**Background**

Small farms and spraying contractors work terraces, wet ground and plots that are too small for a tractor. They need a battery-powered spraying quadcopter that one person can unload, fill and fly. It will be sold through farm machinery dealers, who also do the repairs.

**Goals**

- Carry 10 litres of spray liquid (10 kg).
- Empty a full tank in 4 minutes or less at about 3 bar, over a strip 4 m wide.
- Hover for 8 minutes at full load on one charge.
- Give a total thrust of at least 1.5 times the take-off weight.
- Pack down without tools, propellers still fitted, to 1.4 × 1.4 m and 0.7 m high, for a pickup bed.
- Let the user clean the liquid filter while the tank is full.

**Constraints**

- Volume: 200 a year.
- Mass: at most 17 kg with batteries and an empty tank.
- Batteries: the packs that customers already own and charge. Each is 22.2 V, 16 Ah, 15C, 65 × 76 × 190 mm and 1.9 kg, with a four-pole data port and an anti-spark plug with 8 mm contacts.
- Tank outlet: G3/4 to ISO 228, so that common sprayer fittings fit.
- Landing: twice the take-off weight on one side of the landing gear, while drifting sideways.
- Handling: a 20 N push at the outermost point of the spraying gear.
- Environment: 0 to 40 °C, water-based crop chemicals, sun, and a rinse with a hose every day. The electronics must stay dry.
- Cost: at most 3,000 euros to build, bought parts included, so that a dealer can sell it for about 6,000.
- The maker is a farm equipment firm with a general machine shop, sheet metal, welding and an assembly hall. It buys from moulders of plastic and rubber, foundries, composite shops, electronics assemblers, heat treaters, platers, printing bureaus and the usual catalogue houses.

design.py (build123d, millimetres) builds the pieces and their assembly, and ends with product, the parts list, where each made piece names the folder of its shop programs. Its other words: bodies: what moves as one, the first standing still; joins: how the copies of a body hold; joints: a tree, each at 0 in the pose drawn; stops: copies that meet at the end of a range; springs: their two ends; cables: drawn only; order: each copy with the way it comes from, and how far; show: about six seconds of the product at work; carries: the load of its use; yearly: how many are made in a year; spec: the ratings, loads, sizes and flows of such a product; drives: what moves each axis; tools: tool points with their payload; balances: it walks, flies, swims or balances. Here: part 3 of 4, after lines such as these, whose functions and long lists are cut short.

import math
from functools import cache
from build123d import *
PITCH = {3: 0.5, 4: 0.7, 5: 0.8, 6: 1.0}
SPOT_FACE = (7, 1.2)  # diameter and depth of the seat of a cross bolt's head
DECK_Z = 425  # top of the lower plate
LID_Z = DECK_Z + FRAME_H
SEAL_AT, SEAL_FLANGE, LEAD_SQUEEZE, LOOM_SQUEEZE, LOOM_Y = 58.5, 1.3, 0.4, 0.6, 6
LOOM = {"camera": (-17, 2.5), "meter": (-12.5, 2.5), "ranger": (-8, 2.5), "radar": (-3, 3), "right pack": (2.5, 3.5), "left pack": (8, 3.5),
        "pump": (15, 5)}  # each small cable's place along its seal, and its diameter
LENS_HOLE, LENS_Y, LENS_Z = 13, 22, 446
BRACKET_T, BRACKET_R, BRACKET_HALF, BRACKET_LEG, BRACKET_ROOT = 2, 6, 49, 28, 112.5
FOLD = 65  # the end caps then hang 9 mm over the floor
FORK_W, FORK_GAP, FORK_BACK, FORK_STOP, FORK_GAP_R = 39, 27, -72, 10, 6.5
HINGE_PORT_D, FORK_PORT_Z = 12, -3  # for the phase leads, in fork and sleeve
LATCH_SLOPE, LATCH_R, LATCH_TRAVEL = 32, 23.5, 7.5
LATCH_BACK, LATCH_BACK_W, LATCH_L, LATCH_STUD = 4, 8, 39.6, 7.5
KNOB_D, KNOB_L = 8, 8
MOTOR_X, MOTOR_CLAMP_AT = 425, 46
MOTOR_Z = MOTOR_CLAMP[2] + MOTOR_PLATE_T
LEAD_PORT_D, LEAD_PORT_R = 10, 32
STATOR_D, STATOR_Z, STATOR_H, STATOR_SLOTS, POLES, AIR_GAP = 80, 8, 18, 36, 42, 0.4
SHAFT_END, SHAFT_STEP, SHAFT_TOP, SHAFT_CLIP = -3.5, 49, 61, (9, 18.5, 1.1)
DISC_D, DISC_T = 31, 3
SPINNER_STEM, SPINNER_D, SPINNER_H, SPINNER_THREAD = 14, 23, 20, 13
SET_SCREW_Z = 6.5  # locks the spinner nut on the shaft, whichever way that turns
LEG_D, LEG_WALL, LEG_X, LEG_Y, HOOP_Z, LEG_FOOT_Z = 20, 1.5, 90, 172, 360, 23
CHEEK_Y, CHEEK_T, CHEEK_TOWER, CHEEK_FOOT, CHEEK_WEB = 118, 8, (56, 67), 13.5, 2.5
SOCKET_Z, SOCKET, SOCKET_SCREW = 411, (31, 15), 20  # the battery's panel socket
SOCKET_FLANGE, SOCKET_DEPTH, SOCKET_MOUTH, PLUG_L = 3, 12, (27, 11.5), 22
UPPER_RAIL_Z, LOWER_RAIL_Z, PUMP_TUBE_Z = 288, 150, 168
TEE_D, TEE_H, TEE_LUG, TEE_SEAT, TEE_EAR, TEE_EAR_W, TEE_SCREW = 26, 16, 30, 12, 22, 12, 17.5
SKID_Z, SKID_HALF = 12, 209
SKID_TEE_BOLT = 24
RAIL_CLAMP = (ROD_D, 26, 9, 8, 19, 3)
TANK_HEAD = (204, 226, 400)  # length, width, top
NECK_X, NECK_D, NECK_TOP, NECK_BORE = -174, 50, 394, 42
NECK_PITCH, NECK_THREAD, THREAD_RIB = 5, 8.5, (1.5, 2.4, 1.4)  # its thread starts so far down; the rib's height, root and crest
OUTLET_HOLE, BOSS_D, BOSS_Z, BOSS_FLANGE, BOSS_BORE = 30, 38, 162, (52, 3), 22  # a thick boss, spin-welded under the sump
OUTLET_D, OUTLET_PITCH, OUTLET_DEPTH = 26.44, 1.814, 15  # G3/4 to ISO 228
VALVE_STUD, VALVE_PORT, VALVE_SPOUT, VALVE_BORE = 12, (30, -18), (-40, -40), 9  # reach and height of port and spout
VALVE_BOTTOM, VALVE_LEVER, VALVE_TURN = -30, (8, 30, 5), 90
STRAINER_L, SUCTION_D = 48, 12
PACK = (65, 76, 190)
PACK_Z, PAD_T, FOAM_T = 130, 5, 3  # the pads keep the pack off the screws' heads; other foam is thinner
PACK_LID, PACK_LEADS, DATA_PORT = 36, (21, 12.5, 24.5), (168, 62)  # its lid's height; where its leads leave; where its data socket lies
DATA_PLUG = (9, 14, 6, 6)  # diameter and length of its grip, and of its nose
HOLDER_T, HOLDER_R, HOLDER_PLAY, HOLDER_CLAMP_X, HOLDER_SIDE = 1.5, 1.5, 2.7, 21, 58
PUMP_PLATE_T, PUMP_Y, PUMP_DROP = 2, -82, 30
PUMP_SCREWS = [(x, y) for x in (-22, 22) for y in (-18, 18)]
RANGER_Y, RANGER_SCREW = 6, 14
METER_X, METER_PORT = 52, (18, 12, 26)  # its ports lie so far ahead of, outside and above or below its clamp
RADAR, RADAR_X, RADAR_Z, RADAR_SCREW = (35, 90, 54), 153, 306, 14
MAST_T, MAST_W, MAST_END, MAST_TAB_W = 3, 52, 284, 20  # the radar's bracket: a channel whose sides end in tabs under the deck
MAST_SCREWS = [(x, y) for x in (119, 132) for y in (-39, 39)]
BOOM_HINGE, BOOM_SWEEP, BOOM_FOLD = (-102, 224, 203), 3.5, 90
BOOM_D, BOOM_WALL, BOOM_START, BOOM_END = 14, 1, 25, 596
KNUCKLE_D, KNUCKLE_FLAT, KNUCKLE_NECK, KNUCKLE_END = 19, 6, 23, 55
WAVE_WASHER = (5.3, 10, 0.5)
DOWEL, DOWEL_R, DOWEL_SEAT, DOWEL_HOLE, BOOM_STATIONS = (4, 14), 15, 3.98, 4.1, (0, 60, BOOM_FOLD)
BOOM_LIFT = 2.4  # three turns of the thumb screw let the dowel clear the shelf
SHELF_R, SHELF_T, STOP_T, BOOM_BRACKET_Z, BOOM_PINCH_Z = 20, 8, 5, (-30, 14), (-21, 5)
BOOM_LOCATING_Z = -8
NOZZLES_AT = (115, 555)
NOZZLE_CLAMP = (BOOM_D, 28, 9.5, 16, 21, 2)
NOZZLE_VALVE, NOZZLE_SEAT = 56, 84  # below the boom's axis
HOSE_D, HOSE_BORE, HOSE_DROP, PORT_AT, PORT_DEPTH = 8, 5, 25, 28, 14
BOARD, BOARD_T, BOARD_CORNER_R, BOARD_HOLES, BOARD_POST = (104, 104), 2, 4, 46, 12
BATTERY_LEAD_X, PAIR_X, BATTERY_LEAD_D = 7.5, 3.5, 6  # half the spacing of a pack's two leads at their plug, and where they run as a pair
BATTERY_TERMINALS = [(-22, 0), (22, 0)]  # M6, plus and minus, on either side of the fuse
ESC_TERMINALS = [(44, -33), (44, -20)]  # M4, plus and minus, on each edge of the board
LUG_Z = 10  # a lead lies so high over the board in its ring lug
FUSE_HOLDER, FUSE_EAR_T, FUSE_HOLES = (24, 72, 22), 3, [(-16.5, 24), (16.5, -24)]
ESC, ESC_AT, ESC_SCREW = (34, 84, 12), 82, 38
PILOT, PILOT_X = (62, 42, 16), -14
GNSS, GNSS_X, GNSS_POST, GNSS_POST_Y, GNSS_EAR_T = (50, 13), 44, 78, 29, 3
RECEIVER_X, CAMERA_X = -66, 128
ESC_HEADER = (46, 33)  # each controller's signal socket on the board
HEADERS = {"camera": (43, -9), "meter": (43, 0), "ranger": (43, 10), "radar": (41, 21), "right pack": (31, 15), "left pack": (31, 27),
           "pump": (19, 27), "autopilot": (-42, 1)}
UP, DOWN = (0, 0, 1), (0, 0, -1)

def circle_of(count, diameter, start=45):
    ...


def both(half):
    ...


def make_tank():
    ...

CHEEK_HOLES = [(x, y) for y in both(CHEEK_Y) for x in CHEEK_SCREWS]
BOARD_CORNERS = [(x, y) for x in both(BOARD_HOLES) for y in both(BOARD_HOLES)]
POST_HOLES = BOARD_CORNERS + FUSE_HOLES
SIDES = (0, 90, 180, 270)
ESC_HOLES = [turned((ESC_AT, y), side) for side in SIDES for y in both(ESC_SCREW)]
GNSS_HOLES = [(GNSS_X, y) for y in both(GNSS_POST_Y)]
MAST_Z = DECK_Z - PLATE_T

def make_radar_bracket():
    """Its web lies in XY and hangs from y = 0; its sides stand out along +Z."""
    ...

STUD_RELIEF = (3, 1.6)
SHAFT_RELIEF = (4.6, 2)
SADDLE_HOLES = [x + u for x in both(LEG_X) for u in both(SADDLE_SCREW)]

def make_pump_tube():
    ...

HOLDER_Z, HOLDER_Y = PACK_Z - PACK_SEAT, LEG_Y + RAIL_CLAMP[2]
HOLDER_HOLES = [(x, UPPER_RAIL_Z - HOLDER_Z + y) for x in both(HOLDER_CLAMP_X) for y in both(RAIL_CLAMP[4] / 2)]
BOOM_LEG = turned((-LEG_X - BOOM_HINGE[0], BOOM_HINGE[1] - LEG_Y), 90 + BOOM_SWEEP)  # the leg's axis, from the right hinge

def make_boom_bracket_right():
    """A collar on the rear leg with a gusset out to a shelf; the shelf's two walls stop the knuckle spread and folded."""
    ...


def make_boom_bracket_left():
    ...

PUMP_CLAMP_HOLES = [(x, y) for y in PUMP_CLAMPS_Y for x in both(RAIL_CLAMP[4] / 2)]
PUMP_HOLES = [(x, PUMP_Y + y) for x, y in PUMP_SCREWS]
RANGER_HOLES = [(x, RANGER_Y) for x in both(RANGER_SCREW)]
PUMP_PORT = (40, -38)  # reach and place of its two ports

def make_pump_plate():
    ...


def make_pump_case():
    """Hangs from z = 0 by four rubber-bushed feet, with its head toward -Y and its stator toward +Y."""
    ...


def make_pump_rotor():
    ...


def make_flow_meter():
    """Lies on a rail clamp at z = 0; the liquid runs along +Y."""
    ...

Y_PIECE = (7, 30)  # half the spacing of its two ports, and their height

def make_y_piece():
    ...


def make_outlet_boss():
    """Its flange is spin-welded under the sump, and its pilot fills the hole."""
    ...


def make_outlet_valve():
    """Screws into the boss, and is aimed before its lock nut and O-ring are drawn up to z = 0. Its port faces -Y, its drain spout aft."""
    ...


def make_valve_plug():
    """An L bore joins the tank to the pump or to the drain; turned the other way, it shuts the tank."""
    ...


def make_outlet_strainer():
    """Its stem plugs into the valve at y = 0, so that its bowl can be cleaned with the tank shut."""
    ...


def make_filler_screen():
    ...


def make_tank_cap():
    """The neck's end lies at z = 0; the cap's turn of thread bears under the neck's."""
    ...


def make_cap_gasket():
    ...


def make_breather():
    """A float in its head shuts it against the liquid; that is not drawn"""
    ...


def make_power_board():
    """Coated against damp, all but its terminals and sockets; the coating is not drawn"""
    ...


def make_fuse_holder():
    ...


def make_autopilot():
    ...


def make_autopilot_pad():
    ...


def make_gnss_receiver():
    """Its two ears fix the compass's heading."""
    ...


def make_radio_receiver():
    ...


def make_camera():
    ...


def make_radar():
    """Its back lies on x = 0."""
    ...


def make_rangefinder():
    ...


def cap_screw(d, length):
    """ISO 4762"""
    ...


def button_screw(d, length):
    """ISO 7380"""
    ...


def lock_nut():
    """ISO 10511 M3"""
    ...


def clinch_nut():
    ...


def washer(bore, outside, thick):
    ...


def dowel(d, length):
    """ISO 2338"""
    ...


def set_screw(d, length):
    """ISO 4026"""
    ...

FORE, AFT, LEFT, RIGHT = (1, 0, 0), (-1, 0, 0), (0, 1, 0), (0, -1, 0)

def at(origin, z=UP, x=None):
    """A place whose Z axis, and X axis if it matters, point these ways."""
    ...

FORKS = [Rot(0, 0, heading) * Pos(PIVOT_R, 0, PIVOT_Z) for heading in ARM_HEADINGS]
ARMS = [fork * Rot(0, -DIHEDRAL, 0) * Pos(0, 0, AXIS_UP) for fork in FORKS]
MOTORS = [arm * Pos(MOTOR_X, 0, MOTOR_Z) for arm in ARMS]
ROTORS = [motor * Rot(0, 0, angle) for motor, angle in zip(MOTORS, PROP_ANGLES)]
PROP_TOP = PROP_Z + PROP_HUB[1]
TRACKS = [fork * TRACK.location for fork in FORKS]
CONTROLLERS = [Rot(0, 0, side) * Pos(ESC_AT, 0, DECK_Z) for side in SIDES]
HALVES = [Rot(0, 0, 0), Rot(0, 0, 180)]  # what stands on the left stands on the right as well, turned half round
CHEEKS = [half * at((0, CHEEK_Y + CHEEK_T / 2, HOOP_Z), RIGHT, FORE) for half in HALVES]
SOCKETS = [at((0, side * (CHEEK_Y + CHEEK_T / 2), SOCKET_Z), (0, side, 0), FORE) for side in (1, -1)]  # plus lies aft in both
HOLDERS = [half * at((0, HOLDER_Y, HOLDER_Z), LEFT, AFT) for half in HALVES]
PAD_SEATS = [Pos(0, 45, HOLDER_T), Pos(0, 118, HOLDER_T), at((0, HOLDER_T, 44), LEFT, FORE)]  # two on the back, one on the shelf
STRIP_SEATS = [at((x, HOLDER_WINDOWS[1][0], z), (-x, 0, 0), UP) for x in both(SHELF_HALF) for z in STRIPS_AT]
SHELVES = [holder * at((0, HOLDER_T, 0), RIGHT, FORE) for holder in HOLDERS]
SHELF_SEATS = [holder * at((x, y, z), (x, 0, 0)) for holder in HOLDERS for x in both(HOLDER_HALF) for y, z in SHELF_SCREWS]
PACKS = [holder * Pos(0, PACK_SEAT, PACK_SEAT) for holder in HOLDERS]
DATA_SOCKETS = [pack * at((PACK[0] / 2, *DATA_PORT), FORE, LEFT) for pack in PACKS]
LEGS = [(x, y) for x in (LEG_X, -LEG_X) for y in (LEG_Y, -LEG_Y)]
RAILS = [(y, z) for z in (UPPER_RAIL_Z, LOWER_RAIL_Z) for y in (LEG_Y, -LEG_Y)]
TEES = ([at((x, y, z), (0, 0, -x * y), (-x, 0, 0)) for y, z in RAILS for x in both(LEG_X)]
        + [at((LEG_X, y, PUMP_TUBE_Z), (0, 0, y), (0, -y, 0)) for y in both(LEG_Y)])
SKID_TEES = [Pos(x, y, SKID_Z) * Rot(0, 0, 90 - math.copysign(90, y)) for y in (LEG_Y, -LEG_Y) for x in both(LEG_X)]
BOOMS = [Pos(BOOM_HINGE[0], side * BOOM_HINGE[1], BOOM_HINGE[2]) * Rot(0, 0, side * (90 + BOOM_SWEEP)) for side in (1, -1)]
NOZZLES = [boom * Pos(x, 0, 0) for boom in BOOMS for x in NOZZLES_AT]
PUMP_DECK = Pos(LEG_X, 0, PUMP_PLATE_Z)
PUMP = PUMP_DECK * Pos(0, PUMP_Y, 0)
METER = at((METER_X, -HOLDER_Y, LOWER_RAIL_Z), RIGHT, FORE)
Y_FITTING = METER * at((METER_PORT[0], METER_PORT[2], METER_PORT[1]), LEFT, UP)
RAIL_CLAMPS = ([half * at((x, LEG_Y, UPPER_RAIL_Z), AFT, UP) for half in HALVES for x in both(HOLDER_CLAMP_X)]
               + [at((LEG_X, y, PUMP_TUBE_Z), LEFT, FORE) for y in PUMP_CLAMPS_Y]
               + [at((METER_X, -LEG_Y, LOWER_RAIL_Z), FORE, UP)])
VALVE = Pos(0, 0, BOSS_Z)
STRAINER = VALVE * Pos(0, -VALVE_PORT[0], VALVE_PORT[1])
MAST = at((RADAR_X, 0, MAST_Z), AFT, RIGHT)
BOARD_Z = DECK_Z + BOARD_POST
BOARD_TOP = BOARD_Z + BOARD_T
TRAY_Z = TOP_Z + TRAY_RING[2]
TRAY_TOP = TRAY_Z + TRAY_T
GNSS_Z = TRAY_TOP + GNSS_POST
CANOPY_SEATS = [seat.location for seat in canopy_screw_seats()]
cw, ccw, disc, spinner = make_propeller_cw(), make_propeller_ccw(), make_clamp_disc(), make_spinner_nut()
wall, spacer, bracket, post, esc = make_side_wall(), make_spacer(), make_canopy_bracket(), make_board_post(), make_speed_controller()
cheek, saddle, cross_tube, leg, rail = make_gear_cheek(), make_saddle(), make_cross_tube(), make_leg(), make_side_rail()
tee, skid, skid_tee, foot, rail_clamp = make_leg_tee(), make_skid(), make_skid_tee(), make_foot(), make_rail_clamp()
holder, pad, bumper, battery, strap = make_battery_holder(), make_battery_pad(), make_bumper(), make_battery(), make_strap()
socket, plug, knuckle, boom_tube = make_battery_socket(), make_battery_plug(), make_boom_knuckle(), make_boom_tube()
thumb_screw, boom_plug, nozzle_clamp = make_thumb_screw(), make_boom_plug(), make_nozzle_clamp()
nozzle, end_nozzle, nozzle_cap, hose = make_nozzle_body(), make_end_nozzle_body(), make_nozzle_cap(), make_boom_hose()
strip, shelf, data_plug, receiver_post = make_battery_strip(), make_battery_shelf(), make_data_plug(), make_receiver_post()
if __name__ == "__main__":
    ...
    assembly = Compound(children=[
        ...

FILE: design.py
        *[rotor * Pos(0, 0, PROP_TOP + DISC_T) * spinner for rotor in ROTORS],  # Spinner nut
        *[rotor * at((SPINNER_STEM / 2, 0, PROP_TOP + DISC_T + SET_SCREW_Z), FORE) * set_screw(3, 4) for rotor in ROTORS],  # Spinner set screw

        *[place * cheek for place in CHEEKS],  # Gear cheek
        *[Pos(x, y, DECK_Z + BRACKET_T) * button_screw(4, 12) for x, y in CHEEK_HOLES],  # Cheek screw
        *[place * Pos(x, 0, 0) * saddle for place in CHEEKS for x in both(LEG_X)],  # Saddle
        *[place * at((x, CHEEK_FOOT, CHEEK_T / 2), LEFT) * cap_screw(3, 25) for place in CHEEKS for x in SADDLE_HOLES],  # Saddle screw
        *[Pos(x, 0, HOOP_Z) * cross_tube for x in (LEG_X, -LEG_X)],  # Cross tube
        *[at((x, y, LEG_FOOT_Z), UP, (y, 0, 0)) * leg for x, y in LEGS],  # Leg
        *[Pos(0, y, z) * rail for y, z in RAILS],  # Side rail
        Pos(LEG_X, 0, PUMP_TUBE_Z) * make_pump_tube(),  # Pump tube-1
        *[place * tee for place in TEES],  # Leg tee
        *[place * at((-TEE_SCREW, TEE_EAR_W / 2, 0), LEFT) * cap_screw(3, 12) for place in TEES],  # Tee screw
        *[place * at((0, TEE_D / 2, 0), LEFT) * set_screw(3, 5) for place in TEES],  # Tee locating screw
        *[place * rail_clamp for place in RAIL_CLAMPS],  # Rail clamp
        *[Pos(0, y, SKID_Z) * skid for y in (LEG_Y, -LEG_Y)],  # Skid
        *[place * skid_tee for place in SKID_TEES],  # Skid tee
        *[place * at((0, TEE_D / 2 - SPOT_FACE[1], z), LEFT) * button_screw(3, 30) for place in SKID_TEES for z in (0, SKID_TEE_BOLT)],  # Skid bolt
        *[place * at((0, -TEE_D / 2, z), RIGHT) * lock_nut() for place in SKID_TEES for z in (0, SKID_TEE_BOLT)],  # Skid nut
        *[at((x, y, SKID_Z), (x, 0, 0)) * foot for y in (LEG_Y, -LEG_Y) for x in both(SKID_HALF)],  # Foot

        Pos(0, 0, 0) * make_tank(),  # Tank-1
        Pos(NECK_X, 0, NECK_TOP) * make_filler_screen(),  # Filler screen-1
        Pos(NECK_X, 0, NECK_TOP) * make_tank_cap(),  # Tank cap-1
        Pos(NECK_X, 0, NECK_TOP) * make_cap_gasket(),  # Cap gasket-1
        Pos(0, 0, TANK_HEAD[2]) * make_breather(),  # Breather-1
        Pos(0, 0, 0) * make_outlet_boss(),  # Outlet boss-1
        VALVE * make_outlet_valve(),  # Outlet valve-1
        VALVE * make_valve_plug(),  # Valve plug-1
        STRAINER * make_outlet_strainer(),  # Outlet strainer-1
        PUMP_DECK * make_pump_plate(),  # Pump plate-1
        *[PUMP_DECK * at((x, y, 0), DOWN) * button_screw(3, 16) for x, y in PUMP_CLAMP_HOLES],  # Pump plate screw
        PUMP * make_pump_case(),  # Pump case-1
        PUMP * make_pump_rotor(),  # Pump rotor-1
        PUMP_DECK * Pos(0, RANGER_Y, 0) * make_rangefinder(),  # Rangefinder-1
        *[PUMP_DECK * Pos(x, y, PUMP_PLATE_T) * cap_screw(3, 8) for x, y in PUMP_HOLES + RANGER_HOLES],  # Pump screw
        METER * make_flow_meter(),  # Flow meter-1
        *[METER * Pos(0, y, 3) * cap_screw(3, 18) for y in both(RAIL_CLAMP[4] / 2)],  # Meter screw
        Y_FITTING * make_y_piece(),  # Y piece-1

        BOOMS[0] * make_boom_bracket_left(),  # Left boom bracket-1
        BOOMS[1] * make_boom_bracket_right(),  # Right boom bracket-1
        *[boom * at((BOOM_LEG[0] - TEE_SCREW, side * (BOOM_LEG[1] + TEE_EAR_W / 2), z), (0, side, 0)) * cap_screw(3, 12)
          for boom, side in zip(BOOMS, (-1, 1)) for z in BOOM_PINCH_Z],  # Bracket screw
        *[boom * at((BOOM_LEG[0], side * (BOOM_LEG[1] + TEE_D / 2), BOOM_LOCATING_Z), (0, side, 0)) * set_screw(3, 5)
          for boom, side in zip(BOOMS, (-1, 1))],  # Bracket locating screw
        *[boom * Pos(0, 0, KNUCKLE_FLAT) * washer(*WAVE_WASHER) for boom in BOOMS],  # Wave washer
        *[boom * Pos(0, 0, KNUCKLE_FLAT + WAVE_WASHER[2]) * thumb_screw for boom in BOOMS],  # Thumb screw
        *[boom * knuckle for boom in BOOMS],  # Boom knuckle
        *[boom * at((DOWEL_R, 0, KNUCKLE_FLAT), DOWN) * dowel(*DOWEL) for boom in BOOMS],  # Boom dowel
        *[boom * boom_tube for boom in BOOMS],  # Boom tube
        *[boom * at((BOOM_END, 0, 0), FORE) * boom_plug for boom in BOOMS],  # Boom plug
        *[place * at((0, 0, 0), FORE, RIGHT) * nozzle_clamp for place in NOZZLES],  # Nozzle clamp
        *[place * Pos(0, y, NOZZLE_CLAMP[2]) * cap_screw(3, 25) for place in NOZZLES for y in both(NOZZLE_CLAMP[4] / 2)],  # Nozzle screw
        *[place * nozzle for place in NOZZLES[0::2]],  # Nozzle body
        *[place * end_nozzle for place in NOZZLES[1::2]],  # End nozzle body
        *[place * Pos(0, 0, -NOZZLE_SEAT) * nozzle_cap for place in NOZZLES],  # Nozzle cap
        *[boom * Pos(0, 0, -HOSE_DROP) * hose for boom in BOOMS],  # Boom hose

        *[place * holder for place in HOLDERS],  # Battery holder
        *[place * Pos(x, y, HOLDER_T) * button_screw(3, 16) for place in HOLDERS for x, y in HOLDER_HOLES],  # Holder screw
        *[place * shelf for place in SHELVES],  # Battery shelf
        *[seat * at((0, 0, -2 * HOLDER_T), DOWN) * clinch_nut() for seat in SHELF_SEATS],  # Shelf nut
        *[seat * button_screw(3, 6) for seat in SHELF_SEATS],  # Shelf screw
        *[place * seat * pad for place in HOLDERS for seat in PAD_SEATS],  # Battery pad
        *[place * seat * strip for place in HOLDERS for seat in STRIP_SEATS],  # Battery strip
        *[place * Pos(x, LOWER_RAIL_Z - HOLDER_Z, 0) * bumper for place in HOLDERS for x in both(HOLDER_CLAMP_X)],  # Bumper
        *[place * battery for place in PACKS],  # Battery
        *[place * data_plug for place in DATA_SOCKETS],  # Data plug
        *[place * strap for place in HOLDERS],  # Strap
        *[place * socket for place in SOCKETS],  # Battery socket
        *[place * Pos(x, 0, SOCKET_FLANGE) * button_screw(3, 10) for place in SOCKETS for x in both(SOCKET_SCREW)],  # Socket screw
        *[place * plug for place in SOCKETS],  # Battery plug

        *[Pos(x, y, DECK_Z) * post for x, y in POST_HOLES],  # Board post
        *[at((x, y, MAST_Z), DOWN) * button_screw(3, 6) for x, y in POST_HOLES],  # Post screw
        Pos(0, 0, BOARD_Z) * make_power_board(),  # Power board-1
        *[Pos(x, y, BOARD_TOP) * button_screw(3, 5) for x, y in BOARD_CORNERS],  # Board screw
        *[place * esc for place in CONTROLLERS],  # Speed controller
        *[Pos(x, y, DECK_Z + ESC[2]) * button_screw(3, 16) for x, y in ESC_HOLES],  # Controller screw
        Pos(0, 0, BOARD_TOP) * make_fuse_holder(),  # Main fuse-1
        *[Pos(x, y, BOARD_TOP + FUSE_EAR_T) * button_screw(3, 10) for x, y in FUSE_HOLES],  # Main fuse screw
        Pos(PILOT_X, 0, TRAY_TOP) * make_autopilot_pad(),  # Autopilot pad-1
        Pos(PILOT_X, 0, TRAY_TOP + FOAM_T) * make_autopilot(),  # Autopilot-1
        *[Pos(x, y, TRAY_TOP) * receiver_post for x, y in GNSS_HOLES],  # Receiver post
        *[at((x, y, TRAY_Z), DOWN) * cap_screw(3, 10) for x, y in GNSS_HOLES],  # Mast screw
        Pos(GNSS_X, 0, GNSS_Z) * make_gnss_receiver(),  # Satellite receiver-1
        *[Pos(x, y, GNSS_Z + GNSS_EAR_T) * button_screw(3, 10) for x, y in GNSS_HOLES],  # Receiver screw
        Pos(RECEIVER_X, 0, TRAY_TOP) * make_radio_receiver(),  # Radio receiver-1
        Pos(CAMERA_X, LENS_Y, DECK_Z) * make_camera(),  # Camera-1
        MAST * make_radar_bracket(),  # Radar bracket-1
        *[at((x, y, MAST_Z - MAST_T), DOWN) * clinch_nut() for x, y in MAST_SCREWS],  # Radar nut
        *[Pos(x, y, DECK_Z) * button_screw(3, 8) for x, y in MAST_SCREWS],  # Radar bracket screw
        Pos(RADAR_X, 0, RADAR_Z) * make_radar(),  # Radar-1
        *[at((RADAR_X - MAST_T, 0, RADAR_Z + z), AFT) * button_screw(3, 10) for z in both(RADAR_SCREW)],  # Radar screw
    ])


# ---------------------------------------------------------------- the product

WORLD = Location()
FOUR, TWO = range(4), range(2)


def spot(place, point=(0, 0, 0)):
    return [round(v, 3) for v in (place * Pos(*point)).position]


def way(place, direction):
    return [round(b - a, 6) for a, b in zip(place.position, (place * Pos(*direction)).position)]


def of(name, k=0, each=1):
    """The copies of a piece that belong to the k-th arm, side or boom."""
    return [f"{name}-{k * each + i + 1}" for i in range(each)]


def one(name, k=0):
    return f"{name}-{k + 1}"


def made(folder, material, finish, **more):
    return {"folder": folder, "material": material, "finish": finish, **more}


def bought(name, finish, grams, material="PA6-GF30", **more):
    return {"bought": name, "finish": finish, "grams": grams, "material": material, **more}


def standard(name, finish="stainless steel"):
    return {"bought": name, "finish": finish}


def thread(d, start, end, male=False, pitch=None):
    return {"male": male, "d": d, "pitch": pitch or PITCH[d], "from": list(start), "to": list(end)}


AL, AL_HARD, AL_SHEET, STAINLESS, LAMINATE = "aluminium 6061-T6", "aluminium 7075-T6", "aluminium 5052-H32", "stainless steel 420", "phenolic laminate"
BRIGHT, BLACK, CARBON, PALE = "aluminium", "#161618 anodised aluminium", "#262628 anodised aluminium", "#e4e4dc plastic"
MOTOR = "frameless outrunner motor 8018, 100 rpm/V, 44.4 V 42 A, stator and magnet ring"
PUMP_UNIT = "diaphragm pump with brushless motor, sealed driver and plug, 44.4 V 60 W, 3.2 L/min, 4 bar, FKM valves"
VALVE_UNIT = "three-way ball valve with lever, G3/4 stud with lock nut and FKM O-ring, 12 mm push-in port and drain spout"
NOZZLE_THREADS = [thread(16, (0, 0, -NOZZLE_SEAT), (0, 0, 12 - NOZZLE_SEAT), True, 1.5),
                  *[thread(3, (0, y, -NOZZLE_CLAMP[2]), (0, y, -NOZZLE_CLAMP[2] - 7)) for y in both(NOZZLE_CLAMP[4] / 2)]]

PIECES = {
    "Lower plate": made("lower_plate", AL_HARD, CARBON),
    "Upper plate": made("upper_plate", AL_HARD, CARBON),
    "Side wall": made("side_wall", LAMINATE, "#1e1e20 plastic"),
    "Spacer": made("spacer", AL, BRIGHT),
    "Avionics tray": made("avionics_tray", AL_SHEET, BLACK),
    "Tray gasket": made("tray_gasket", "foam", "black foam"),
    "Receiver post": made("receiver_post", AL, BRIGHT),
    "Canopy": made("canopy", "ASA", "white plastic"),
    "Canopy bracket": made("canopy_bracket", AL, BRIGHT),
    "Hinge fork": made("hinge_fork", AL, BRIGHT),
    "Pivot pin": made("pivot_pin", STAINLESS, "stainless steel"),
    "Latch spring": made("latch_spring", "stainless steel 304", "stainless steel"),

    "Latch bolt": made("latch_bolt", STAINLESS, "stainless steel", threads=[
        thread(4, (0, 0, s * (LATCH_L / 2 + LATCH_STUD)), (0, 0, s * (LATCH_L / 2 + STUD_RELIEF[1])), True) for s in (1, -1)]),
    "Latch knob": made("latch_knob", AL, BLACK, threads=[thread(4, (0, 0, 0), (0, 0, KNOB_L))]),
    "Arm sleeve": made("arm_sleeve", AL_HARD, BRIGHT),
    "Arm tube": made("arm_tube", AL_HARD, CARBON),
    "End cap": made("end_cap", "rubber EPDM", "black rubber"),
    "Motor clamp": made("motor_clamp", AL, BRIGHT),
    "Motor plate": made("motor_plate", AL, BRIGHT),
    "Motor base": made("motor_base", AL, BLACK),
    "Motor shaft": made("motor_shaft", STAINLESS, "stainless steel",
                        threads=[thread(6, (0, 0, SHAFT_TOP), (0, 0, SHAFT_STEP + SHAFT_RELIEF[1]), True)]),
    "Motor bell": made("motor_bell", AL_HARD, BLACK),
    "Clamp disc": made("clamp_disc", AL, BLACK),
    "Spinner nut": made("spinner_nut", AL, BLACK, threads=[thread(6, (0, 0, 0), (0, 0, SPINNER_THREAD))]),
    "Gear cheek": made("gear_cheek", AL, BLACK),
    "Saddle": made("saddle", AL, BLACK),
    "Cross tube": made("cross_tube", AL, BLACK),
    "Leg": made("leg", AL, BLACK),
    "Side rail": made("side_rail", AL, CARBON),
    "Pump tube": made("pump_tube", AL, CARBON),
    "Leg tee": made("leg_tee", AL, BRIGHT),
    "Rail clamp": made("rail_clamp", AL, BLACK),
    "Skid": made("skid", AL_HARD, CARBON),
    "Skid tee": made("skid_tee", AL, BLACK),
    "Foot": made("foot", "rubber EPDM", "black rubber"),
    "Tank": made("tank", "HDPE", "#dcdcd8 plastic"),
    "Pump plate": made("pump_plate", AL_SHEET, BLACK),
    "Left boom bracket": made("boom_bracket_left", AL_HARD, BRIGHT),
    "Right boom bracket": made("boom_bracket_right", AL_HARD, BRIGHT),
    "Boom knuckle": made("boom_knuckle", AL, BLACK),
    "Boom tube": made("boom_tube", AL_HARD, CARBON),
    "Nozzle clamp": made("nozzle_clamp", AL, BLACK),
    "Battery holder": made("battery_holder", AL_SHEET, BLACK),
    "Battery shelf": made("battery_shelf", AL_SHEET, BLACK),
    "Battery pad": made("battery_pad", "foam", "black foam"),
    "Battery strip": made("battery_strip", "foam", "black foam"),
    "Autopilot pad": made("autopilot_pad", "foam", "black foam"),
    "Radar bracket": made("radar_bracket", AL_SHEET, BRIGHT),
    "Power board": made("power_board", "FR4", "green plastic"),

    "Stator": bought(MOTOR, "copper", 340, "copper"),
    "Magnet ring": bought(MOTOR, "black paint", 135, "mild steel S235"),
    "Propeller CW": bought("carbon propeller 30 x 10 inch, clockwise", "#222224 plastic", 115, "carbon fibre"),
    "Propeller CCW": bought("carbon propeller 30 x 10 inch, anticlockwise", "#222224 plastic", 115, "carbon fibre"),
    "Speed controller": bought("potted brushless speed controller 44.4 V 80 A, with a pin-fin heat sink in its base", BLACK, 105, AL),
    "Battery": bought("lithium polymer battery pack 6S 22.2 V 16 Ah 15C with protection board, thermistor and isolated data port", "#18181a plastic", 1900, "PC"),
    "Data plug": bought("sealed four-pole push-pull plug, keyed", "dark grey plastic", 4),
    "Strap": bought("hook-and-loop battery strap 25 x 700 with buckle", "#48484a fabric", 22, "fabric"),
    "Battery socket": bought("two-pole panel socket with 8 mm contacts, 180 A", "black plastic", 24),
    "Battery plug": bought("two-pole anti-spark plug with 8 mm contacts, 180 A", "black plastic", 22),
    "Main fuse": bought("MIDI fuse 200 A 58 V in a covered holder", "black plastic", 45),
    "Autopilot": bought("autopilot with inertial sensors, barometer and two supply inputs, 5 V 3 W, sealed case and plugs, membrane vent",
                        "dark grey plastic", 60, "ABS"),
    "Satellite receiver": bought("GNSS receiver with compass, 5 V 0.5 W, sealed case and plug", "black plastic", 35, "ABS"),
    "Radio receiver": bought("2.4 GHz control and video link, 5 V 2 W, sealed case and plugs", "black plastic", 18, "ABS"),
    "Camera": bought("pilot's camera, 5 V 1 W, sealed case and plug", "black plastic", 18, "ABS"),
    "Radar": bought("24 GHz obstacle radar, 5 V 2 W, sealed case and plug", "black plastic", 140, "PC",
                    threads=[thread(3, (0, 0, z), (8, 0, z)) for z in both(RADAR_SCREW)]),
    "Rangefinder": bought("laser rangefinder, 5 V 0.6 W, sealed case and plug", "dark grey plastic", 14, "ABS",
                          threads=[thread(3, (x, 0, 0), (x, 0, -7)) for x in both(RANGER_SCREW)]),
    "Pump case": bought(PUMP_UNIT, "black plastic", 290, threads=[thread(3, (x, y, 0), (x, y, -8)) for x, y in PUMP_SCREWS]),
    "Pump rotor": bought(PUMP_UNIT, "dark grey paint", 60, "mild steel S235"),
    "Flow meter": bought("turbine flow meter 0.3 to 6 L/min, 5 V, 8 mm push-in ports, sealed case and plug", "dark grey plastic", 28, "acetal (POM)"),
    "Y piece": bought("plug-in Y fitting for 8 mm hose", "dark grey plastic", 10, "acetal (POM)"),
    "Outlet boss": bought("spin-weld tank fitting G3/4", "#dcdcd8 plastic", 16, "HDPE",
                          threads=[thread(OUTLET_D, (0, 0, BOSS_Z), (0, 0, BOSS_Z + OUTLET_DEPTH), pitch=OUTLET_PITCH)]),
    "Outlet valve": bought(VALVE_UNIT, "black plastic", 36, "PP", threads=[thread(OUTLET_D, (0, 0, 0), (0, 0, VALVE_STUD), True, OUTLET_PITCH)]),
    "Valve plug": bought(VALVE_UNIT, "dark grey plastic", 8, "PP"),
    "Outlet strainer": bought("in-line strainer, 50 mesh, with screwed bowl, FKM gasket, 12 mm stem and push-in port", "black plastic", 24, "PP"),
    "Filler screen": bought("filler screen for a 50 mm neck, with FKM rim", "white plastic", 8, "PP"),
    "Tank cap": bought("canister cap for a 50 mm neck, pitch 5", "white plastic", 16, "PP"),
    "Cap gasket": bought("flat gasket 41 x 55 x 2", "black rubber", 3, "rubber FKM"),
    "Breather": bought("push-in float vent for a 12 mm hole, 8 mm bore, breathes both ways, 15 L/min at 1 mbar", "black rubber", 6, "rubber FKM"),
    "Nozzle body": bought("nozzle body with diaphragm check valve, 0.7 bar, and two 8 mm push-in ports", "black plastic", 34, threads=NOZZLE_THREADS),
    "End nozzle body": bought("nozzle body with diaphragm check valve, 0.7 bar, and one 8 mm push-in port", "black plastic", 31, threads=NOZZLE_THREADS),
    "Nozzle cap": bought("nozzle cap with strainer and flat-fan tip 110-02, 0.8 L/min at 3 bar", "dark grey plastic", 7, "acetal (POM)",
                         threads=[thread(16, (0, 0, 10), (0, 0, 0), pitch=1.5)]),
    "Boom hose": bought("polyurethane hose 8 x 5", PALE, 15, "TPU"),
    "Boom plug": bought("soft end plug for 14 x 1 tube", PALE, 3, "TPE"),
    "Thumb screw": bought("star knob screw M5x20, stainless stud", "black plastic", 9, threads=[thread(5, (0, 0, 0), (0, 0, -20), True)]),
    "Board post": bought("brass standoff M3 x 12, tapped through", "brass", 2, "brass C360", threads=[thread(3, (0, 0, 0), (0, 0, BOARD_POST))]),
    "Fork grommet": bought("sleeve grommet for a 12 mm hole in an 11 mm wall", "black rubber", 0.6, "rubber EPDM"),
    "Sleeve grommet": bought("sleeve grommet for a 12 mm hole in a 6 mm wall", "black rubber", 0.4, "rubber EPDM"),
    "Motor grommet": bought("double-ended sleeve grommet for 10 mm holes", "black rubber", 0.5, "rubber EPDM"),
    "Lead grommet": bought("two-hole cable seal for a 10 x 17 slot and 6 mm leads", "black rubber", 0.6, "rubber EPDM"),
    "Loom grommet": bought("split seven-hole cable seal for a 10 x 44 slot", "black rubber", 2, "rubber EPDM"),
    "Tray grommet": bought("split gripping grommet for a 9 mm hole and a 5 mm cable", "black rubber", 0.4, "rubber EPDM"),
    "Tray ring": bought("distance ring 3.2 x 6 x 2", BRIGHT, 0.1, AL),
    "Preload washer": bought("bearing wave washer 12.2 x 15.8, 1.6 high when free, 40 N at 1.0", "stainless steel", 0.2, "stainless spring steel 301"),
    "Wave washer": bought("light wave washer 5.3 x 10, 1.1 high when free, 60 N at 0.5", "stainless steel", 0.1, "stainless spring steel 301"),
    "Spinner set screw": bought("nylon-tipped set screw M3x4", "stainless steel", 0.2, "stainless steel 304", threads=[thread(3, (0, 0, 0), (0, 0, -4), True)]),
    "Canopy washer": bought("large nylon washer 3.2 x 9 x 0.8", "white plastic", 0.1, "PA6"),

    # Screws, knobs and studs in tapped metal are set with medium threadlocker, all but the thumb screws, the tray's and the canopy's; it is not drawn
    "Bearing outer ring": standard("BEARING 6901"), "Bearing inner ring": standard("BEARING 6901"),
    "Pin clip": standard("DIN6799 5"), "Shaft clip": standard("DIN6799 9"),
    "Hinge washer": standard("NYLON M6", "white plastic"), "Bumper": standard("FOOT 10x3", "black rubber"),
    "Boom dowel": standard("ISO2338 4x14"),
    "Tee locating screw": standard("ISO4026 M3x5"), "Bracket locating screw": standard("ISO4026 M3x5"),
    "Canopy nut": standard("CLINCH M3"), "Radar nut": standard("CLINCH M3"), "Shelf nut": standard("CLINCH M3"),
    "Arm nut": standard("ISO10511 M3"), "Skid nut": standard("ISO10511 M3"),
    "Lower frame screw": standard("ISO4762 M3x10"), "Upper frame screw": standard("ISO4762 M3x10"),
    "Mast screw": standard("ISO4762 M3x10"), "Mount screw": standard("ISO4762 M3x30"),
    "Motor screw": standard("ISO4762 M4x10"), "Propeller screw": standard("ISO4762 M3x18"),
    "Saddle screw": standard("ISO4762 M3x25"), "Nozzle screw": standard("ISO4762 M3x25"),
    "Tee screw": standard("ISO4762 M3x12"), "Bracket screw": standard("ISO4762 M3x12"),
    "Pump screw": standard("ISO4762 M3x8"), "Meter screw": standard("ISO4762 M3x18"),
    "Arm bolt": standard("ISO4762 M3x40"), "Skid bolt": standard("ISO7380 M3x30"),
    "Cheek screw": standard("ISO7380 M4x12"), "Canopy screw": standard("ISO7380 M3x8"),
    "Pump plate screw": standard("ISO7380 M3x16"), "Holder screw": standard("ISO7380 M3x16"),
    "Socket screw": standard("ISO7380 M3x10"), "Post screw": standard("ISO7380 M3x6"),
    "Board screw": standard("ISO7380 M3x5"), "Controller screw": standard("ISO7380 M3x16"),
    "Radar bracket screw": standard("ISO7380 M3x8"), "Radar screw": standard("ISO7380 M3x10"),
    "Main fuse screw": standard("ISO7380 M3x10"), "Receiver screw": standard("ISO7380 M3x10"),
    "Tray screw": standard("ISO7380 M3x8"), "Shelf screw": standard("ISO7380 M3x6"),
}

CORNERS = ("front left", "rear left", "rear right", "front right")
BOOM_SIDES = ("left", "right")
ARM_PARTS = {"Arm sleeve": 1, "Arm tube": 1, "Arm bolt": 1, "Arm nut": 1, "End cap": 1, "Motor clamp": 2, "Motor plate": 1,
             "Mount screw": 4, "Motor screw": 4, "Motor base": 1, "Stator": 1, "Bearing outer ring": 2, "Sleeve grommet": 1, "Motor grommet": 1}
ROTOR_PARTS = {"Motor shaft": 1, "Bearing inner ring": 2, "Shaft clip": 1, "Motor bell": 1, "Magnet ring": 1, "Clamp disc": 1,
               "Propeller screw": 4, "Spinner nut": 1, "Spinner set screw": 1, "Preload washer": 1}
BOOM_PARTS = {"Boom knuckle": 1, "Boom tube": 1, "Boom plug": 1, "Nozzle clamp": 2, "Nozzle screw": 4, "Nozzle body": 1,
              "End nozzle body": 1, "Nozzle cap": 2, "Boom hose": 1, "Boom dowel": 1, "Wave washer": 1}
PROPELLERS = [one(("Propeller CW", "Propeller CCW")[k % 2], k // 2) for k in FOUR]
BOOM_BRACKETS = ["Left boom bracket-1", "Right boom bracket-1"]


def members(parts, k):
    return [copy for name, each in parts.items() for copy in of(name, k, each)]


BODIES = {"frame": ["Lower plate-1"], "pump rotor": ["Pump rotor-1"], "tank cap": ["Tank cap-1", "Cap gasket-1"], "valve plug": ["Valve plug-1"]}
JOINTS, STOPS, JOINS = [], [], []
PARKED = (0, 10, -6, 0)  # the propellers stay on for transport, across their arms; the rear ones are turned to pass the booms
THUMB_TURN, THUMB_OUT = (round(360 * rise / PITCH[5]) for rise in (BOOM_LIFT, SHELF_T))

for k, corner in enumerate(CORNERS):
    BODIES[f"{corner} latch"] = members({"Latch bolt": 1, "Latch knob": 2}, k)
    BODIES[f"{corner} arm"] = members(ARM_PARTS, k)
    BODIES[f"{corner} rotor"] = members(ROTOR_PARTS, k) + [PROPELLERS[k]]
    JOINTS += [
        {"name": f"{corner} latch", "type": "slide", "on": "frame", "moves": f"{corner} latch",
         "at": spot(TRACKS[k], (LATCH_R, 0, 0)), "axis": way(TRACKS[k], FORE), "range": [0, LATCH_TRAVEL]},
        {"name": f"{corner} fold", "type": "hinge", "on": "frame", "moves": f"{corner} arm", "at": spot(FORKS[k]),
         "axis": way(FORKS[k], LEFT), "range": [0, FOLD], "after": {f"{corner} latch": LATCH_TRAVEL, f"{corner} rotor": PARKED[k]},
         "holds_by": [one("Latch bolt", k), one("Arm sleeve", k)]},
        {"name": f"{corner} rotor", "type": "hinge", "on": f"{corner} arm", "moves": f"{corner} rotor",
         "at": spot(MOTORS[k]), "axis": way(MOTORS[k], UP)}]
    STOPS += [{"joint": f"{corner} latch", "at": end, "between": [one("Latch bolt", k), one(met, k)]}
              for end, met in ((0, "Arm sleeve"), (LATCH_TRAVEL, "Hinge fork"))]
    STOPS += [{"joint": f"{corner} fold", "at": end, "between": [one("Arm sleeve", k), one("Hinge fork", k)]} for end in (0, FOLD)]
    JOINS += [[one("Arm tube", k), one("Arm sleeve", k), "glue"], [one("End cap", k), one("Arm tube", k), "press"],
              [one("Stator", k), one("Motor base", k), "glue"], [one("Magnet ring", k), one("Motor bell", k), "glue"],
              [one("Motor shaft", k), one("Motor bell", k), "press"], [one("Fork grommet", k), one("Hinge fork", k), "press"],
              [one("Sleeve grommet", k), one("Arm sleeve", k), "press"], [one("Motor grommet", k), one("Motor plate", k), "press"]]
    JOINS += [[clamp, one("Arm tube", k), "clamp"] for clamp in of("Motor clamp", k, 2)]
    JOINS += [[ring, one("Motor base", k), "press"] for ring in of("Bearing outer ring", k, 2)]
    JOINS += [[of("Bearing inner ring", k, 2)[0], one("Motor shaft", k), "glue"]]  # by retaining compound; the upper ring floats under its wave washer

for k, side in enumerate(BOOM_SIDES):
    BODIES[f"{side} boom"] = members(BOOM_PARTS, k)
    BODIES[f"{side} thumb screw"] = [one("Thumb screw", k)]
    # With the thumb screw backed off, the boom is lifted, swung, and dropped into another hole. For transport the arms are folded first
    back = (1 - 2 * k) * BOOM_FOLD
    JOINTS += [{"name": f"{side} thumb screw", "type": "screw", "on": "frame", "moves": f"{side} thumb screw", "at": spot(BOOMS[k]), "axis": list(UP),
                "pitch": PITCH[5], "range": [0, THUMB_OUT], "comes_out": True, "holds_by": [one("Thumb screw", k), one("Wave washer", k)]},
               {"name": f"{side} boom", "type": "turn-slide", "on": "frame", "moves": f"{side} boom", "at": spot(BOOMS[k]), "axis": list(UP),
                "range": {"slide": [0, BOOM_LIFT], "turn": sorted((0, back))}, "holds_by": [one("Boom dowel", k), BOOM_BRACKETS[k]],
                "after": {f"{side} thumb screw": THUMB_TURN, f"{side} boom.slide": BOOM_LIFT}}]
    STOPS += [{"joint": f"{side} boom.turn", "at": end, "between": [one("Boom knuckle", k), BOOM_BRACKETS[k]]} for end in (0, back)]
    STOPS += [{"joint": f"{side} boom.slide", "at": 0, "between": [one("Boom knuckle", k), BOOM_BRACKETS[k]]},
              {"joint": f"{side} boom.slide", "at": BOOM_LIFT, "between": [one("Wave washer", k), one("Thumb screw", k)]}]
    JOINS += [[one("Boom tube", k), one("Boom knuckle", k), "glue"], [one("Boom plug", k), one("Boom tube", k), "press"],
              [BOOM_BRACKETS[k], one("Leg", 2 + k), "clamp"], [one("Boom dowel", k), one("Boom knuckle", k), "press"]]
    # Sprung contacts hold each plug, and a hand pulls it out
    JOINS += [[one("Battery plug", k), one("Battery socket", k), "press"], [one("Data plug", k), one("Battery", k), "press"]]
    JOINS += [[one("Strap", k), one(held, k), "tie"] for held in ("Battery holder", "Battery")]  # drawn tight, and shut by hook and loop
    JOINS += [[clamp, one("Boom tube", k), "clamp"] for clamp in of("Nozzle clamp", k, 2)]
    JOINS += [[one("Boom hose", k), one(body, k), "press"] for body in ("Nozzle body", "End nozzle body")]  # a collet grips it
    JOINS += [[one("Lead grommet", k), "Lower plate-1", "press"], [of("Battery pad", k, 3)[2], one("Battery shelf", k), "glue"]]
    JOINS += [[pad, one("Battery holder", k), "glue"] for pad in of("Bumper", k, 2) + of("Battery pad", k, 3)[:2] + of("Battery strip", k, 4)]
    JOINS += [[nut, one("Battery shelf", k), "press"] for nut in of("Shelf nut", k, 4)]
    JOINS += [[nut, one("Canopy bracket", k), "press"] for nut in of("Canopy nut", k, 2)]
    JOINS += [[foot, one("Skid", k), "press"] for foot in of("Foot", k, 2)]
    # TIG with 4643 filler, all round the mitre. Before it is anodised, the welded hoop is heat treated to T6:
    # solution treated at 530 C, quenched in water, set true in its jig and aged at 175 C for 8 hours.
    # It must then pass a hardness test beside its welds
    JOINS += [[leg, one("Cross tube", k), "weld"] for leg in of("Leg", k, 2)]

JOINTS += [{"name": "pump", "type": "hinge", "on": "frame", "moves": "pump rotor", "at": spot(PUMP, (0, 0, -PUMP_DROP)), "axis": list(LEFT)},
           {"name": "tank cap", "type": "screw", "on": "frame", "moves": "tank cap", "at": [NECK_X, 0, NECK_TOP], "axis": list(UP),
            "pitch": NECK_PITCH, "range": [0, 360], "comes_out": True, "holds_by": ["Cap gasket-1", "Filler screen-1"]},
           # One way the valve shuts the tank, the other way it drains it
           {"name": "outlet valve", "type": "hinge", "on": "frame", "moves": "valve plug", "at": spot(VALVE), "axis": list(DOWN),
            "range": list(both(VALVE_TURN)), "holds_by": ["Valve plug-1", "Outlet valve-1"]}]
STOPS += [{"joint": "outlet valve", "at": end, "between": ["Valve plug-1", "Outlet valve-1"]} for end in both(VALVE_TURN)]
JOINS += [[one("Leg tee", k), one("Leg", LEGS.index(tuple(round(v) for v in spot(tee)[:2]))), "clamp"] for k, tee in enumerate(TEES)]
JOINS += [[one("Leg tee", k), one("Side rail", k // 2) if k < 8 else "Pump tube-1", "glue"] for k in range(len(TEES))]
JOINS += [[one("Rail clamp", k), tube, "clamp"] for k, tube in enumerate(2 * ["Side rail-1"] + 2 * ["Side rail-2"] + 2 * ["Pump tube-1"] + ["Side rail-4"])]
JOINS += [[nut, "Radar bracket-1", "press"] for nut in of("Radar nut", 0, 4)]
JOINS += [["Tank-1", tube, "rests"] for tube in of("Cross tube", 0, 2)]  # it hangs by its grooves, captive between tubes and cheeks
JOINS += [["Filler screen-1", "Tank-1", "rests"], ["Cap gasket-1", "Tank cap-1", "press"],
          ["Loom grommet-1", "Lower plate-1", "press"], ["Tray grommet-1", "Avionics tray-1", "press"], ["Breather-1", "Tank-1", "press"],
          ["Outlet boss-1", "Tank-1", "weld"]]
JOINS += [["Y piece-1", "Flow meter-1", "press"], ["Outlet strainer-1", "Outlet valve-1", "press"]]  # a collet grips each stem
JOINS += [["Tray gasket-1", "Avionics tray-1", "glue"], ["Autopilot pad-1", "Avionics tray-1", "glue"], ["Autopilot-1", "Autopilot pad-1", "glue"],
          ["Radio receiver-1", "Avionics tray-1", "glue"], ["Camera-1", "Lower plate-1", "glue"]]  # by double-sided tape, which peels off


def put(copies, direction=None, travel=30, place=WORLD):
    step = {"put": [copies] if isinstance(copies, str) else copies}
    return step | ({"from": way(place, direction), "travel": travel} if direction else {})


def group(name, *steps):
    return {"group": name, "steps": list(steps)}


def arm_steps(k):
    """Builds the k-th arm with its motor, aside."""
    corner, arm, rings = CORNERS[k], ARMS[k], list(zip(of("Bearing outer ring", k, 2), of("Bearing inner ring", k, 2)))
    return [
        group(f"{corner} bell", put(one("Motor bell", k)), put(one("Motor shaft", k), DOWN, 45, arm), put(one("Magnet ring", k), DOWN, 40, arm)),
        group(f"{corner} motor", put(one("Motor base", k)), put(list(rings[0]), DOWN, 15, arm), put(list(rings[1]), UP, 15, arm),
              put(one("Stator", k), UP, 30, arm), put(one("Preload washer", k), UP, 10, arm), put(f"@{corner} bell", UP, 45, arm),
              put(one("Shaft clip", k), AFT, 60, ROTORS[k]), put(one("Motor plate", k), DOWN, 15, arm), put(of("Motor screw", k, 4), DOWN, 20, arm),
              put(one("Motor grommet", k), DOWN, 15, arm)),
        group(f"{corner} arm", put(one("Arm tube", k)), put(one("Arm sleeve", k), AFT, 60, arm), put(one("Arm bolt", k), UP, 50, arm),
              put(one("Arm nut", k), DOWN, 15, arm), put(one("Sleeve grommet", k), AFT, 45, arm), put(of("Motor clamp", k, 2), FORE, 130, arm),
              put(f"@{corner} motor", UP, 30, arm), put(of("Mount screw", k, 4), UP, 70, arm), put(one("End cap", k), FORE, 20, arm))]


def fork_steps(k):
    fork, knobs = FORKS[k], of("Latch knob", k, 2)
    return [group(f"{CORNERS[k]} fork", put(one("Hinge fork", k)), put(one("Fork grommet", k), FORE, 65, fork),
                  put(one("Latch spring", k), AFT, 70, TRACKS[k]), put(one("Latch bolt", k), LEFT, 60, fork),
                  put(knobs[0], LEFT, 15, fork), put(knobs[1], RIGHT, 15, fork))]


def rail_steps(k, clamps=()):
    """A side rail with its clamps and tees, slid up the legs."""
    tees = of("Leg tee", k, 2)
    return [group(f"rail {k + 1}", put(one("Side rail", k)), *([put(clamps, FORE, 120)] if clamps else []), put(tees[0], AFT), put(tees[1], FORE)),
            put(f"@rail {k + 1}", DOWN, RAILS[k][1]),
            *[put(one(screw, i), LEFT, 15, TEES[i]) for screw in ("Tee locating screw", "Tee screw") for i in (2 * k, 2 * k + 1)]]


ORDER = [
    # tank and landing gear
    *[group(f"hoop {k + 1}", put(one("Cross tube", k)), put(of("Leg", k, 2), DOWN)) for k in TWO],
    put("Tank-1"), put("Outlet boss-1", DOWN), put(["Outlet valve-1", "Valve plug-1"], DOWN), put("Outlet strainer-1", RIGHT), put("Breather-1", UP),
    put("@hoop 1", FORE, 90), {"put": ["@hoop 2"], "path": [[-28, 0, 0], [0, 0, 400]]},
    put("Filler screen-1", UP, 45), group("cap", put("Tank cap-1"), put("Cap gasket-1", DOWN, 20)),
    put("@cap", UP, 20) | {"lead": NECK_PITCH, "at": [NECK_X, 0, NECK_TOP]}, put(of("Gear cheek", 0, 2), UP, 50),
    *[{"put": of("Saddle", k, 2), "path": [way(HALVES[k], (0, 25, 0)), [0, 0, -120]]} for k in TWO],
    put(of("Saddle screw", 0, 8), UP, 50),
    *[put(copies, LEFT, 80, HALVES[k]) for k in TWO for copies in (one("Battery socket", k), of("Socket screw", k, 2))],
    *rail_steps(0, of("Rail clamp", 0, 2)), *rail_steps(1, of("Rail clamp", 1, 2)),
    put(BOOM_BRACKETS, DOWN, 210),
    *[put(copies, side, 15, BOOMS[k]) for k, side in enumerate((RIGHT, LEFT)) for copies in (one("Bracket locating screw", k), of("Bracket screw", k, 2))],
    group("pump", put("Pump tube-1"), put(of("Rail clamp", 2, 2), RIGHT, 160), put("Leg tee-9", RIGHT), put("Leg tee-10", LEFT),
          put("Pump plate-1", DOWN), put(of("Pump plate screw", 0, 4), DOWN), put(["Pump case-1", "Pump rotor-1"], DOWN),
          put("Rangefinder-1", DOWN), put(of("Pump screw", 0, 6), UP)),
    put("@pump", DOWN, 170), put(of("Tee locating screw", 4, 2), FORE, 15), put(of("Tee screw", 4, 2), FORE, 15),
    *rail_steps(2), *rail_steps(3, ["Rail clamp-7"]),
    put("Flow meter-1", RIGHT), put(of("Meter screw", 0, 2), RIGHT), put("Y piece-1", UP, 20),
    put(of("Skid tee", 0, 4), DOWN, 35), put(of("Skid", 0, 2), FORE, 330),
    *[step for k in TWO for step in (put(of("Skid bolt", k, 4), LEFT, 35, HALVES[k]), put(of("Skid nut", k, 4), RIGHT, 15, HALVES[k]))],
    put(["Foot-1", "Foot-3"], AFT, 40), put(["Foot-2", "Foot-4"], FORE, 40),
    *[step for k in TWO for step in (
        group(f"shelf {k + 1}", put(one("Battery shelf", k)), *[put(one("Shelf nut", i), DOWN, 8, SHELF_SEATS[i]) for i in range(4 * k, 4 * k + 4)]),
        group(f"holder {k + 1}", put(one("Battery holder", k)), put(f"@shelf {k + 1}", DOWN, 25),
              *[put(one("Shelf screw", i), UP, 10, SHELF_SEATS[i]) for i in range(4 * k, 4 * k + 4)],
              put(of("Battery pad", k, 3) + of("Battery strip", k, 4), UP, 80, HOLDERS[k]), put(of("Bumper", k, 2), DOWN, 10, HOLDERS[k])),
        put(f"@holder {k + 1}", UP, 40, HOLDERS[k]), put(of("Holder screw", k, 4), UP, 80, HOLDERS[k]))],
    # centre frame
    *[step for k in FOUR for step in fork_steps(k)],
    group("radar", put("Radar bracket-1"), put(of("Radar nut", 0, 4), DOWN, 10), put("Radar-1", FORE, 10), put(of("Radar screw", 0, 2), AFT, 15)),
    group("deck", put("Lower plate-1"), put(of("Lead grommet", 0, 2) + ["Loom grommet-1"], UP, 10),
          *[put(f"@{corner} fork", UP) for corner in CORNERS], put(of("Spacer", 0, 8), UP),
          put(of("Lower frame screw", 0, 24), DOWN, 15), put(of("Board post", 0, 6), UP), put(of("Post screw", 0, 6), DOWN, 10),
          put(of("Speed controller", 0, 4), UP, 60), put(of("Controller screw", 0, 8), UP, 50),
          put("Power board-1", UP, 50), put(of("Board screw", 0, 4), UP, 50), put("Main fuse-1", UP, 50), put(of("Main fuse screw", 0, 2), UP, 50),
          put("@radar", DOWN, 15), put(of("Radar bracket screw", 0, 4), UP, 50)),
    put("@deck", UP, 160),
    *[group(f"canopy bracket {k + 1}", put(one("Canopy bracket", k)), put(of("Canopy nut", k, 2), DOWN, 8, CANOPY_SEATS[2 * k])) for k in TWO],
    *[put(f"@canopy bracket {k + 1}", UP, 50) for k in TWO], put(of("Cheek screw", 0, 8), UP, 60),
    put(of("Side wall", 0, 4), UP, 55), put("Camera-1", UP, 50), put("Upper plate-1", UP, 15), put(of("Upper frame screw", 0, 24), UP, 15),
    # arms: each comes up from below, so that its tails pass under the latch bolt
    *[step for k in FOUR for step in (
        *arm_steps(k), put(f"@{CORNERS[k]} arm", (math.sqrt(0.5), 0, -math.sqrt(0.5)), 50, ARMS[k]), put(of("Hinge washer", k, 2), DOWN, 25),
        put(one("Pivot pin", k), LEFT, 50, FORKS[k]), put(one("Pin clip", k), DOWN, 20))],
    # the tray shuts the box once all leads are plugged in
    group("tray", put("Avionics tray-1"), put("Tray gasket-1", DOWN, 10), put(of("Receiver post", 0, 2) + ["Tray grommet-1"], UP, 10),
          put(of("Mast screw", 0, 2), DOWN, 15), put("Satellite receiver-1", UP, 10), put(of("Receiver screw", 0, 2), UP, 15),
          put(["Autopilot pad-1", "Radio receiver-1"], UP, 20), put("Autopilot-1", UP, 20), put(of("Tray ring", 0, 8), DOWN, 10)),
    put("@tray", UP, 15), put(of("Tray screw", 0, 8), UP, 15),
    # booms
    *[step for k, boom in enumerate(BOOMS) for step in (
        group(f"boom {k + 1}", put(one("Boom tube", k)), put(one("Boom knuckle", k), AFT, 40, boom), put(of("Nozzle clamp", k, 2), FORE, 500, boom),
              put(one("Nozzle body", k), DOWN), put(one("Boom hose", k), FORE, 480, boom), put(one("End nozzle body", k), FORE, 90, boom),
              put(of("Nozzle screw", k, 4), UP), put(of("Nozzle cap", k, 2), DOWN, 15), put(one("Boom plug", k), FORE, 60, boom),
              put(one("Boom dowel", k), UP, 20)),
        put(f"@boom {k + 1}", UP, 25), put(one("Wave washer", k), UP, 15), put(one("Thumb screw", k), UP, 30))],
    # canopy, propellers and batteries
    put("Canopy-1", UP, 120),
    *[put(one(name, k), UP, 12, seat) for k, seat in enumerate(CANOPY_SEATS) for name in ("Canopy washer", "Canopy screw")],
    *[put(copies, UP, 35, ARMS[k]) for k in FOUR for copies in (PROPELLERS[k], one("Clamp disc", k), of("Propeller screw", k, 4), one("Spinner nut", k))],
    *[put(one("Spinner set screw", k), FORE, 10, ROTORS[k]) for k in FOUR],
    *[step for k in TWO for step in (put(one("Battery", k), UP, 80, HOLDERS[k]), {"put": [one("Strap", k)], "in_place": "wound"},
                                     put(one("Data plug", k), UP, 15, DATA_SOCKETS[k]), put(one("Battery plug", k), UP, 20, SOCKETS[k]))],
]


def cable(d, finish, *corners):
    """A lead through these corners, each a point on the frame or (body, point), with bends of 3.6 diameters' radius or what fits."""
    corners = [(c[0], Vector(c[1])) if isinstance(c[0], str) else ("frame", Vector(c)) for c in corners]
    runs = [b[1] - a[1] for a, b in zip(corners, corners[1:])]
    heads = [run.normalized() for run in runs]
    wants = [0, *(max(3.6 * d * math.tan(math.radians(a.get_angle(b) / 2)), d) for a, b in zip(heads, heads[1:])), 0]
    fits = [min(1, (run.length - 1) / (a + b or 1)) for run, a, b in zip(runs, wants, wants[1:])]
    through = [(*corners[0], heads[0])]
    for i, (body, corner) in enumerate(corners[1:-1], 1):
        reach = wants[i] * min(fits[i - 1], fits[i])
        through += [(body, corner - heads[i - 1] * reach, heads[i - 1]), (body, corner + heads[i] * reach, heads[i])]
    through += [(*corners[-1], heads[-1])]
    return {"d": d, "finish": finish, "through": [[body, [round(v, 2) for v in p], [round(v, 3) for v in t]] for body, p, t in through]}


WIRE, RED_WIRE = "black rubber", "red rubber"
UNDER_DECK = 405  # between the tank and the controllers' cooling pins
LUG = BOARD_TOP + LUG_Z


def phase_leads(k):
    """From the k-th controller through fork, sleeve and tube to the stator; the loop in the frame gives the 12 mm that folding draws out."""
    side, fork, arm, body, port = Rot(0, 0, SIDES[k]), FORKS[k], ARMS[k], f"{CORNERS[k]} arm", MOTOR_X - LEAD_PORT_R
    loop = [(90, ESC[1] / 2), (90, 55), (64, 55), (64, 74)]
    return [cable(3.4, WIRE, *[spot(side, (*corner, DECK_Z + ESC[2] / 2 + layer)) for corner in loop],
                  spot(fork, (FORK_BACK - 4, u, FORK_PORT_Z + v)), spot(fork, (-21, u, FORK_PORT_Z + v)),
                  (body, spot(arm, (-1, u, v))), (body, spot(arm, (20, u, v))), (body, spot(arm, (38, u + 6.5, v))),
                  (body, spot(arm, (70, u + 6.5, v))), (body, spot(arm, (port - 60, u, v))), (body, spot(arm, (port - v, u, v))),
                  (body, spot(arm, (port - v, u, MOTOR_Z + STATOR_Z - 2.5))))
            for (u, v), layer in zip(circle_of(3, 4.1, 90), (3.6, 0, -3.6))]


def controller_leads(k):
    side, x0, top, z = Rot(0, 0, SIDES[k]), ESC_AT - 6, DECK_Z + ESC[2], DECK_Z + 30
    power = [cable(4.2, finish, *[spot(side, p) for p in ((x0, y, top), (x0, y, z), (x, y, LUG))]) for finish, (x, y) in zip((RED_WIRE, WIRE), ESC_TERMINALS)]
    return power + [cable(2, PALE, *[spot(side, p) for p in ((x0, ESC_HEADER[1], top), (x0, ESC_HEADER[1], z), (*ESC_HEADER, z), (*ESC_HEADER, BOARD_TOP))])]


SOCKET_BACK, PLUG_BACK = (CHEEK_Y + CHEEK_T / 2 + reach for reach in (-SOCKET_DEPTH, SOCKET_FLANGE + PLUG_L))


def battery_leads(k):
    """From the k-th pack to its plug, and from its socket to the board (plus on the left, minus on the right) and to the main fuse.
    Each lead has its return beside it, and the two sides' loops round the fuse cancel, so that the compass is not disturbed."""
    half, x, d, riser, fuse = HALVES[k], BATTERY_LEAD_X, BATTERY_LEAD_D, SEAL_AT - 1, BOARD_TOP + FUSE_HOLDER[2] / 2
    start = [spot(PACKS[k], (PACK_LEADS[0], PACK[2], z)) for z in PACK_LEADS[1:]]
    poles = both((1 - 2 * k) * x)  # the inner lead of either pack is its plus, and goes to the aft contact
    pair = [cable(d, WIRE, p, (*p[:2], p[2] + 30), *[spot(half, (u, y, SOCKET_Z)) for y in (172, PLUG_BACK)]) for p, u in zip(start, poles)]
    feed, link = ([(u * x, SOCKET_BACK, SOCKET_Z), (u * PAIR_X, 90, SOCKET_Z), (u * PAIR_X, riser, SOCKET_Z), (u * PAIR_X, riser, z)]
                  for u, z in ((-1, LUG), (1, fuse)))
    feed += [(BATTERY_TERMINALS[0][0], 33, LUG), (*BATTERY_TERMINALS[0], LUG)]
    link += [(0, FUSE_HOLDER[1] / 2, fuse)]
    return pair + [cable(d, finish, *[spot(half, p) for p in run]) for finish, run in (((RED_WIRE, WIRE)[k], feed), (WIRE, link))]


def to_board(name, finish, *start):
    """A small cable: under the deck, up through its bore in the seal, and down to its socket on the board."""
    place, d = LOOM[name]
    x, y, z = SEAL_AT, LOOM_Y + place, LID_Z - 16 + 2.5 * d
    return cable(d, finish, *start, (x, y, UNDER_DECK), (x, y, z), (*HEADERS[name], z), (*HEADERS[name], BOARD_TOP))


def to_pilot(socket, side, z=TRAY_TOP + FOAM_T + PILOT[2] / 2):
    x = PILOT_X - 25 + 10 * socket
    return [(x, side * 40, z), (x, side * (PILOT[1] / 2 - 1.5), z)]


def from_pack(k):
    return [spot(DATA_SOCKETS[k], (0, 0, DATA_PLUG[1] + reach)) for reach in (0, 14)]


def boom_feed(k, *start):
    """The hose hangs free from under the tank to the boom, and bows when that folds."""
    boom, body, side = BOOMS[k], f"{BOOM_SIDES[k]} boom", 1 - 2 * k
    return cable(HOSE_D, PALE, *start, (-122, side * 105, 172), (body, spot(boom, (45, 0, -HOSE_DROP))),
                 (body, spot(boom, (NOZZLES_AT[0] - PORT_AT + PORT_DEPTH, 0, -HOSE_DROP))))


PUMP_IN, PUMP_OUT = (spot(PUMP, (x, PUMP_PORT[1], -PUMP_DROP)) for x in both(PUMP_PORT[0]))
METER_IN = spot(METER, (METER_PORT[0], -METER_PORT[2], METER_PORT[1]))
Y_IN, Y_OUT = (spot(Y_FITTING, (x, 0, Y_PIECE[1])) for x in both(Y_PIECE[0]))
SUMP_OUT = spot(STRAINER, (0, -STRAINER_L, 0))
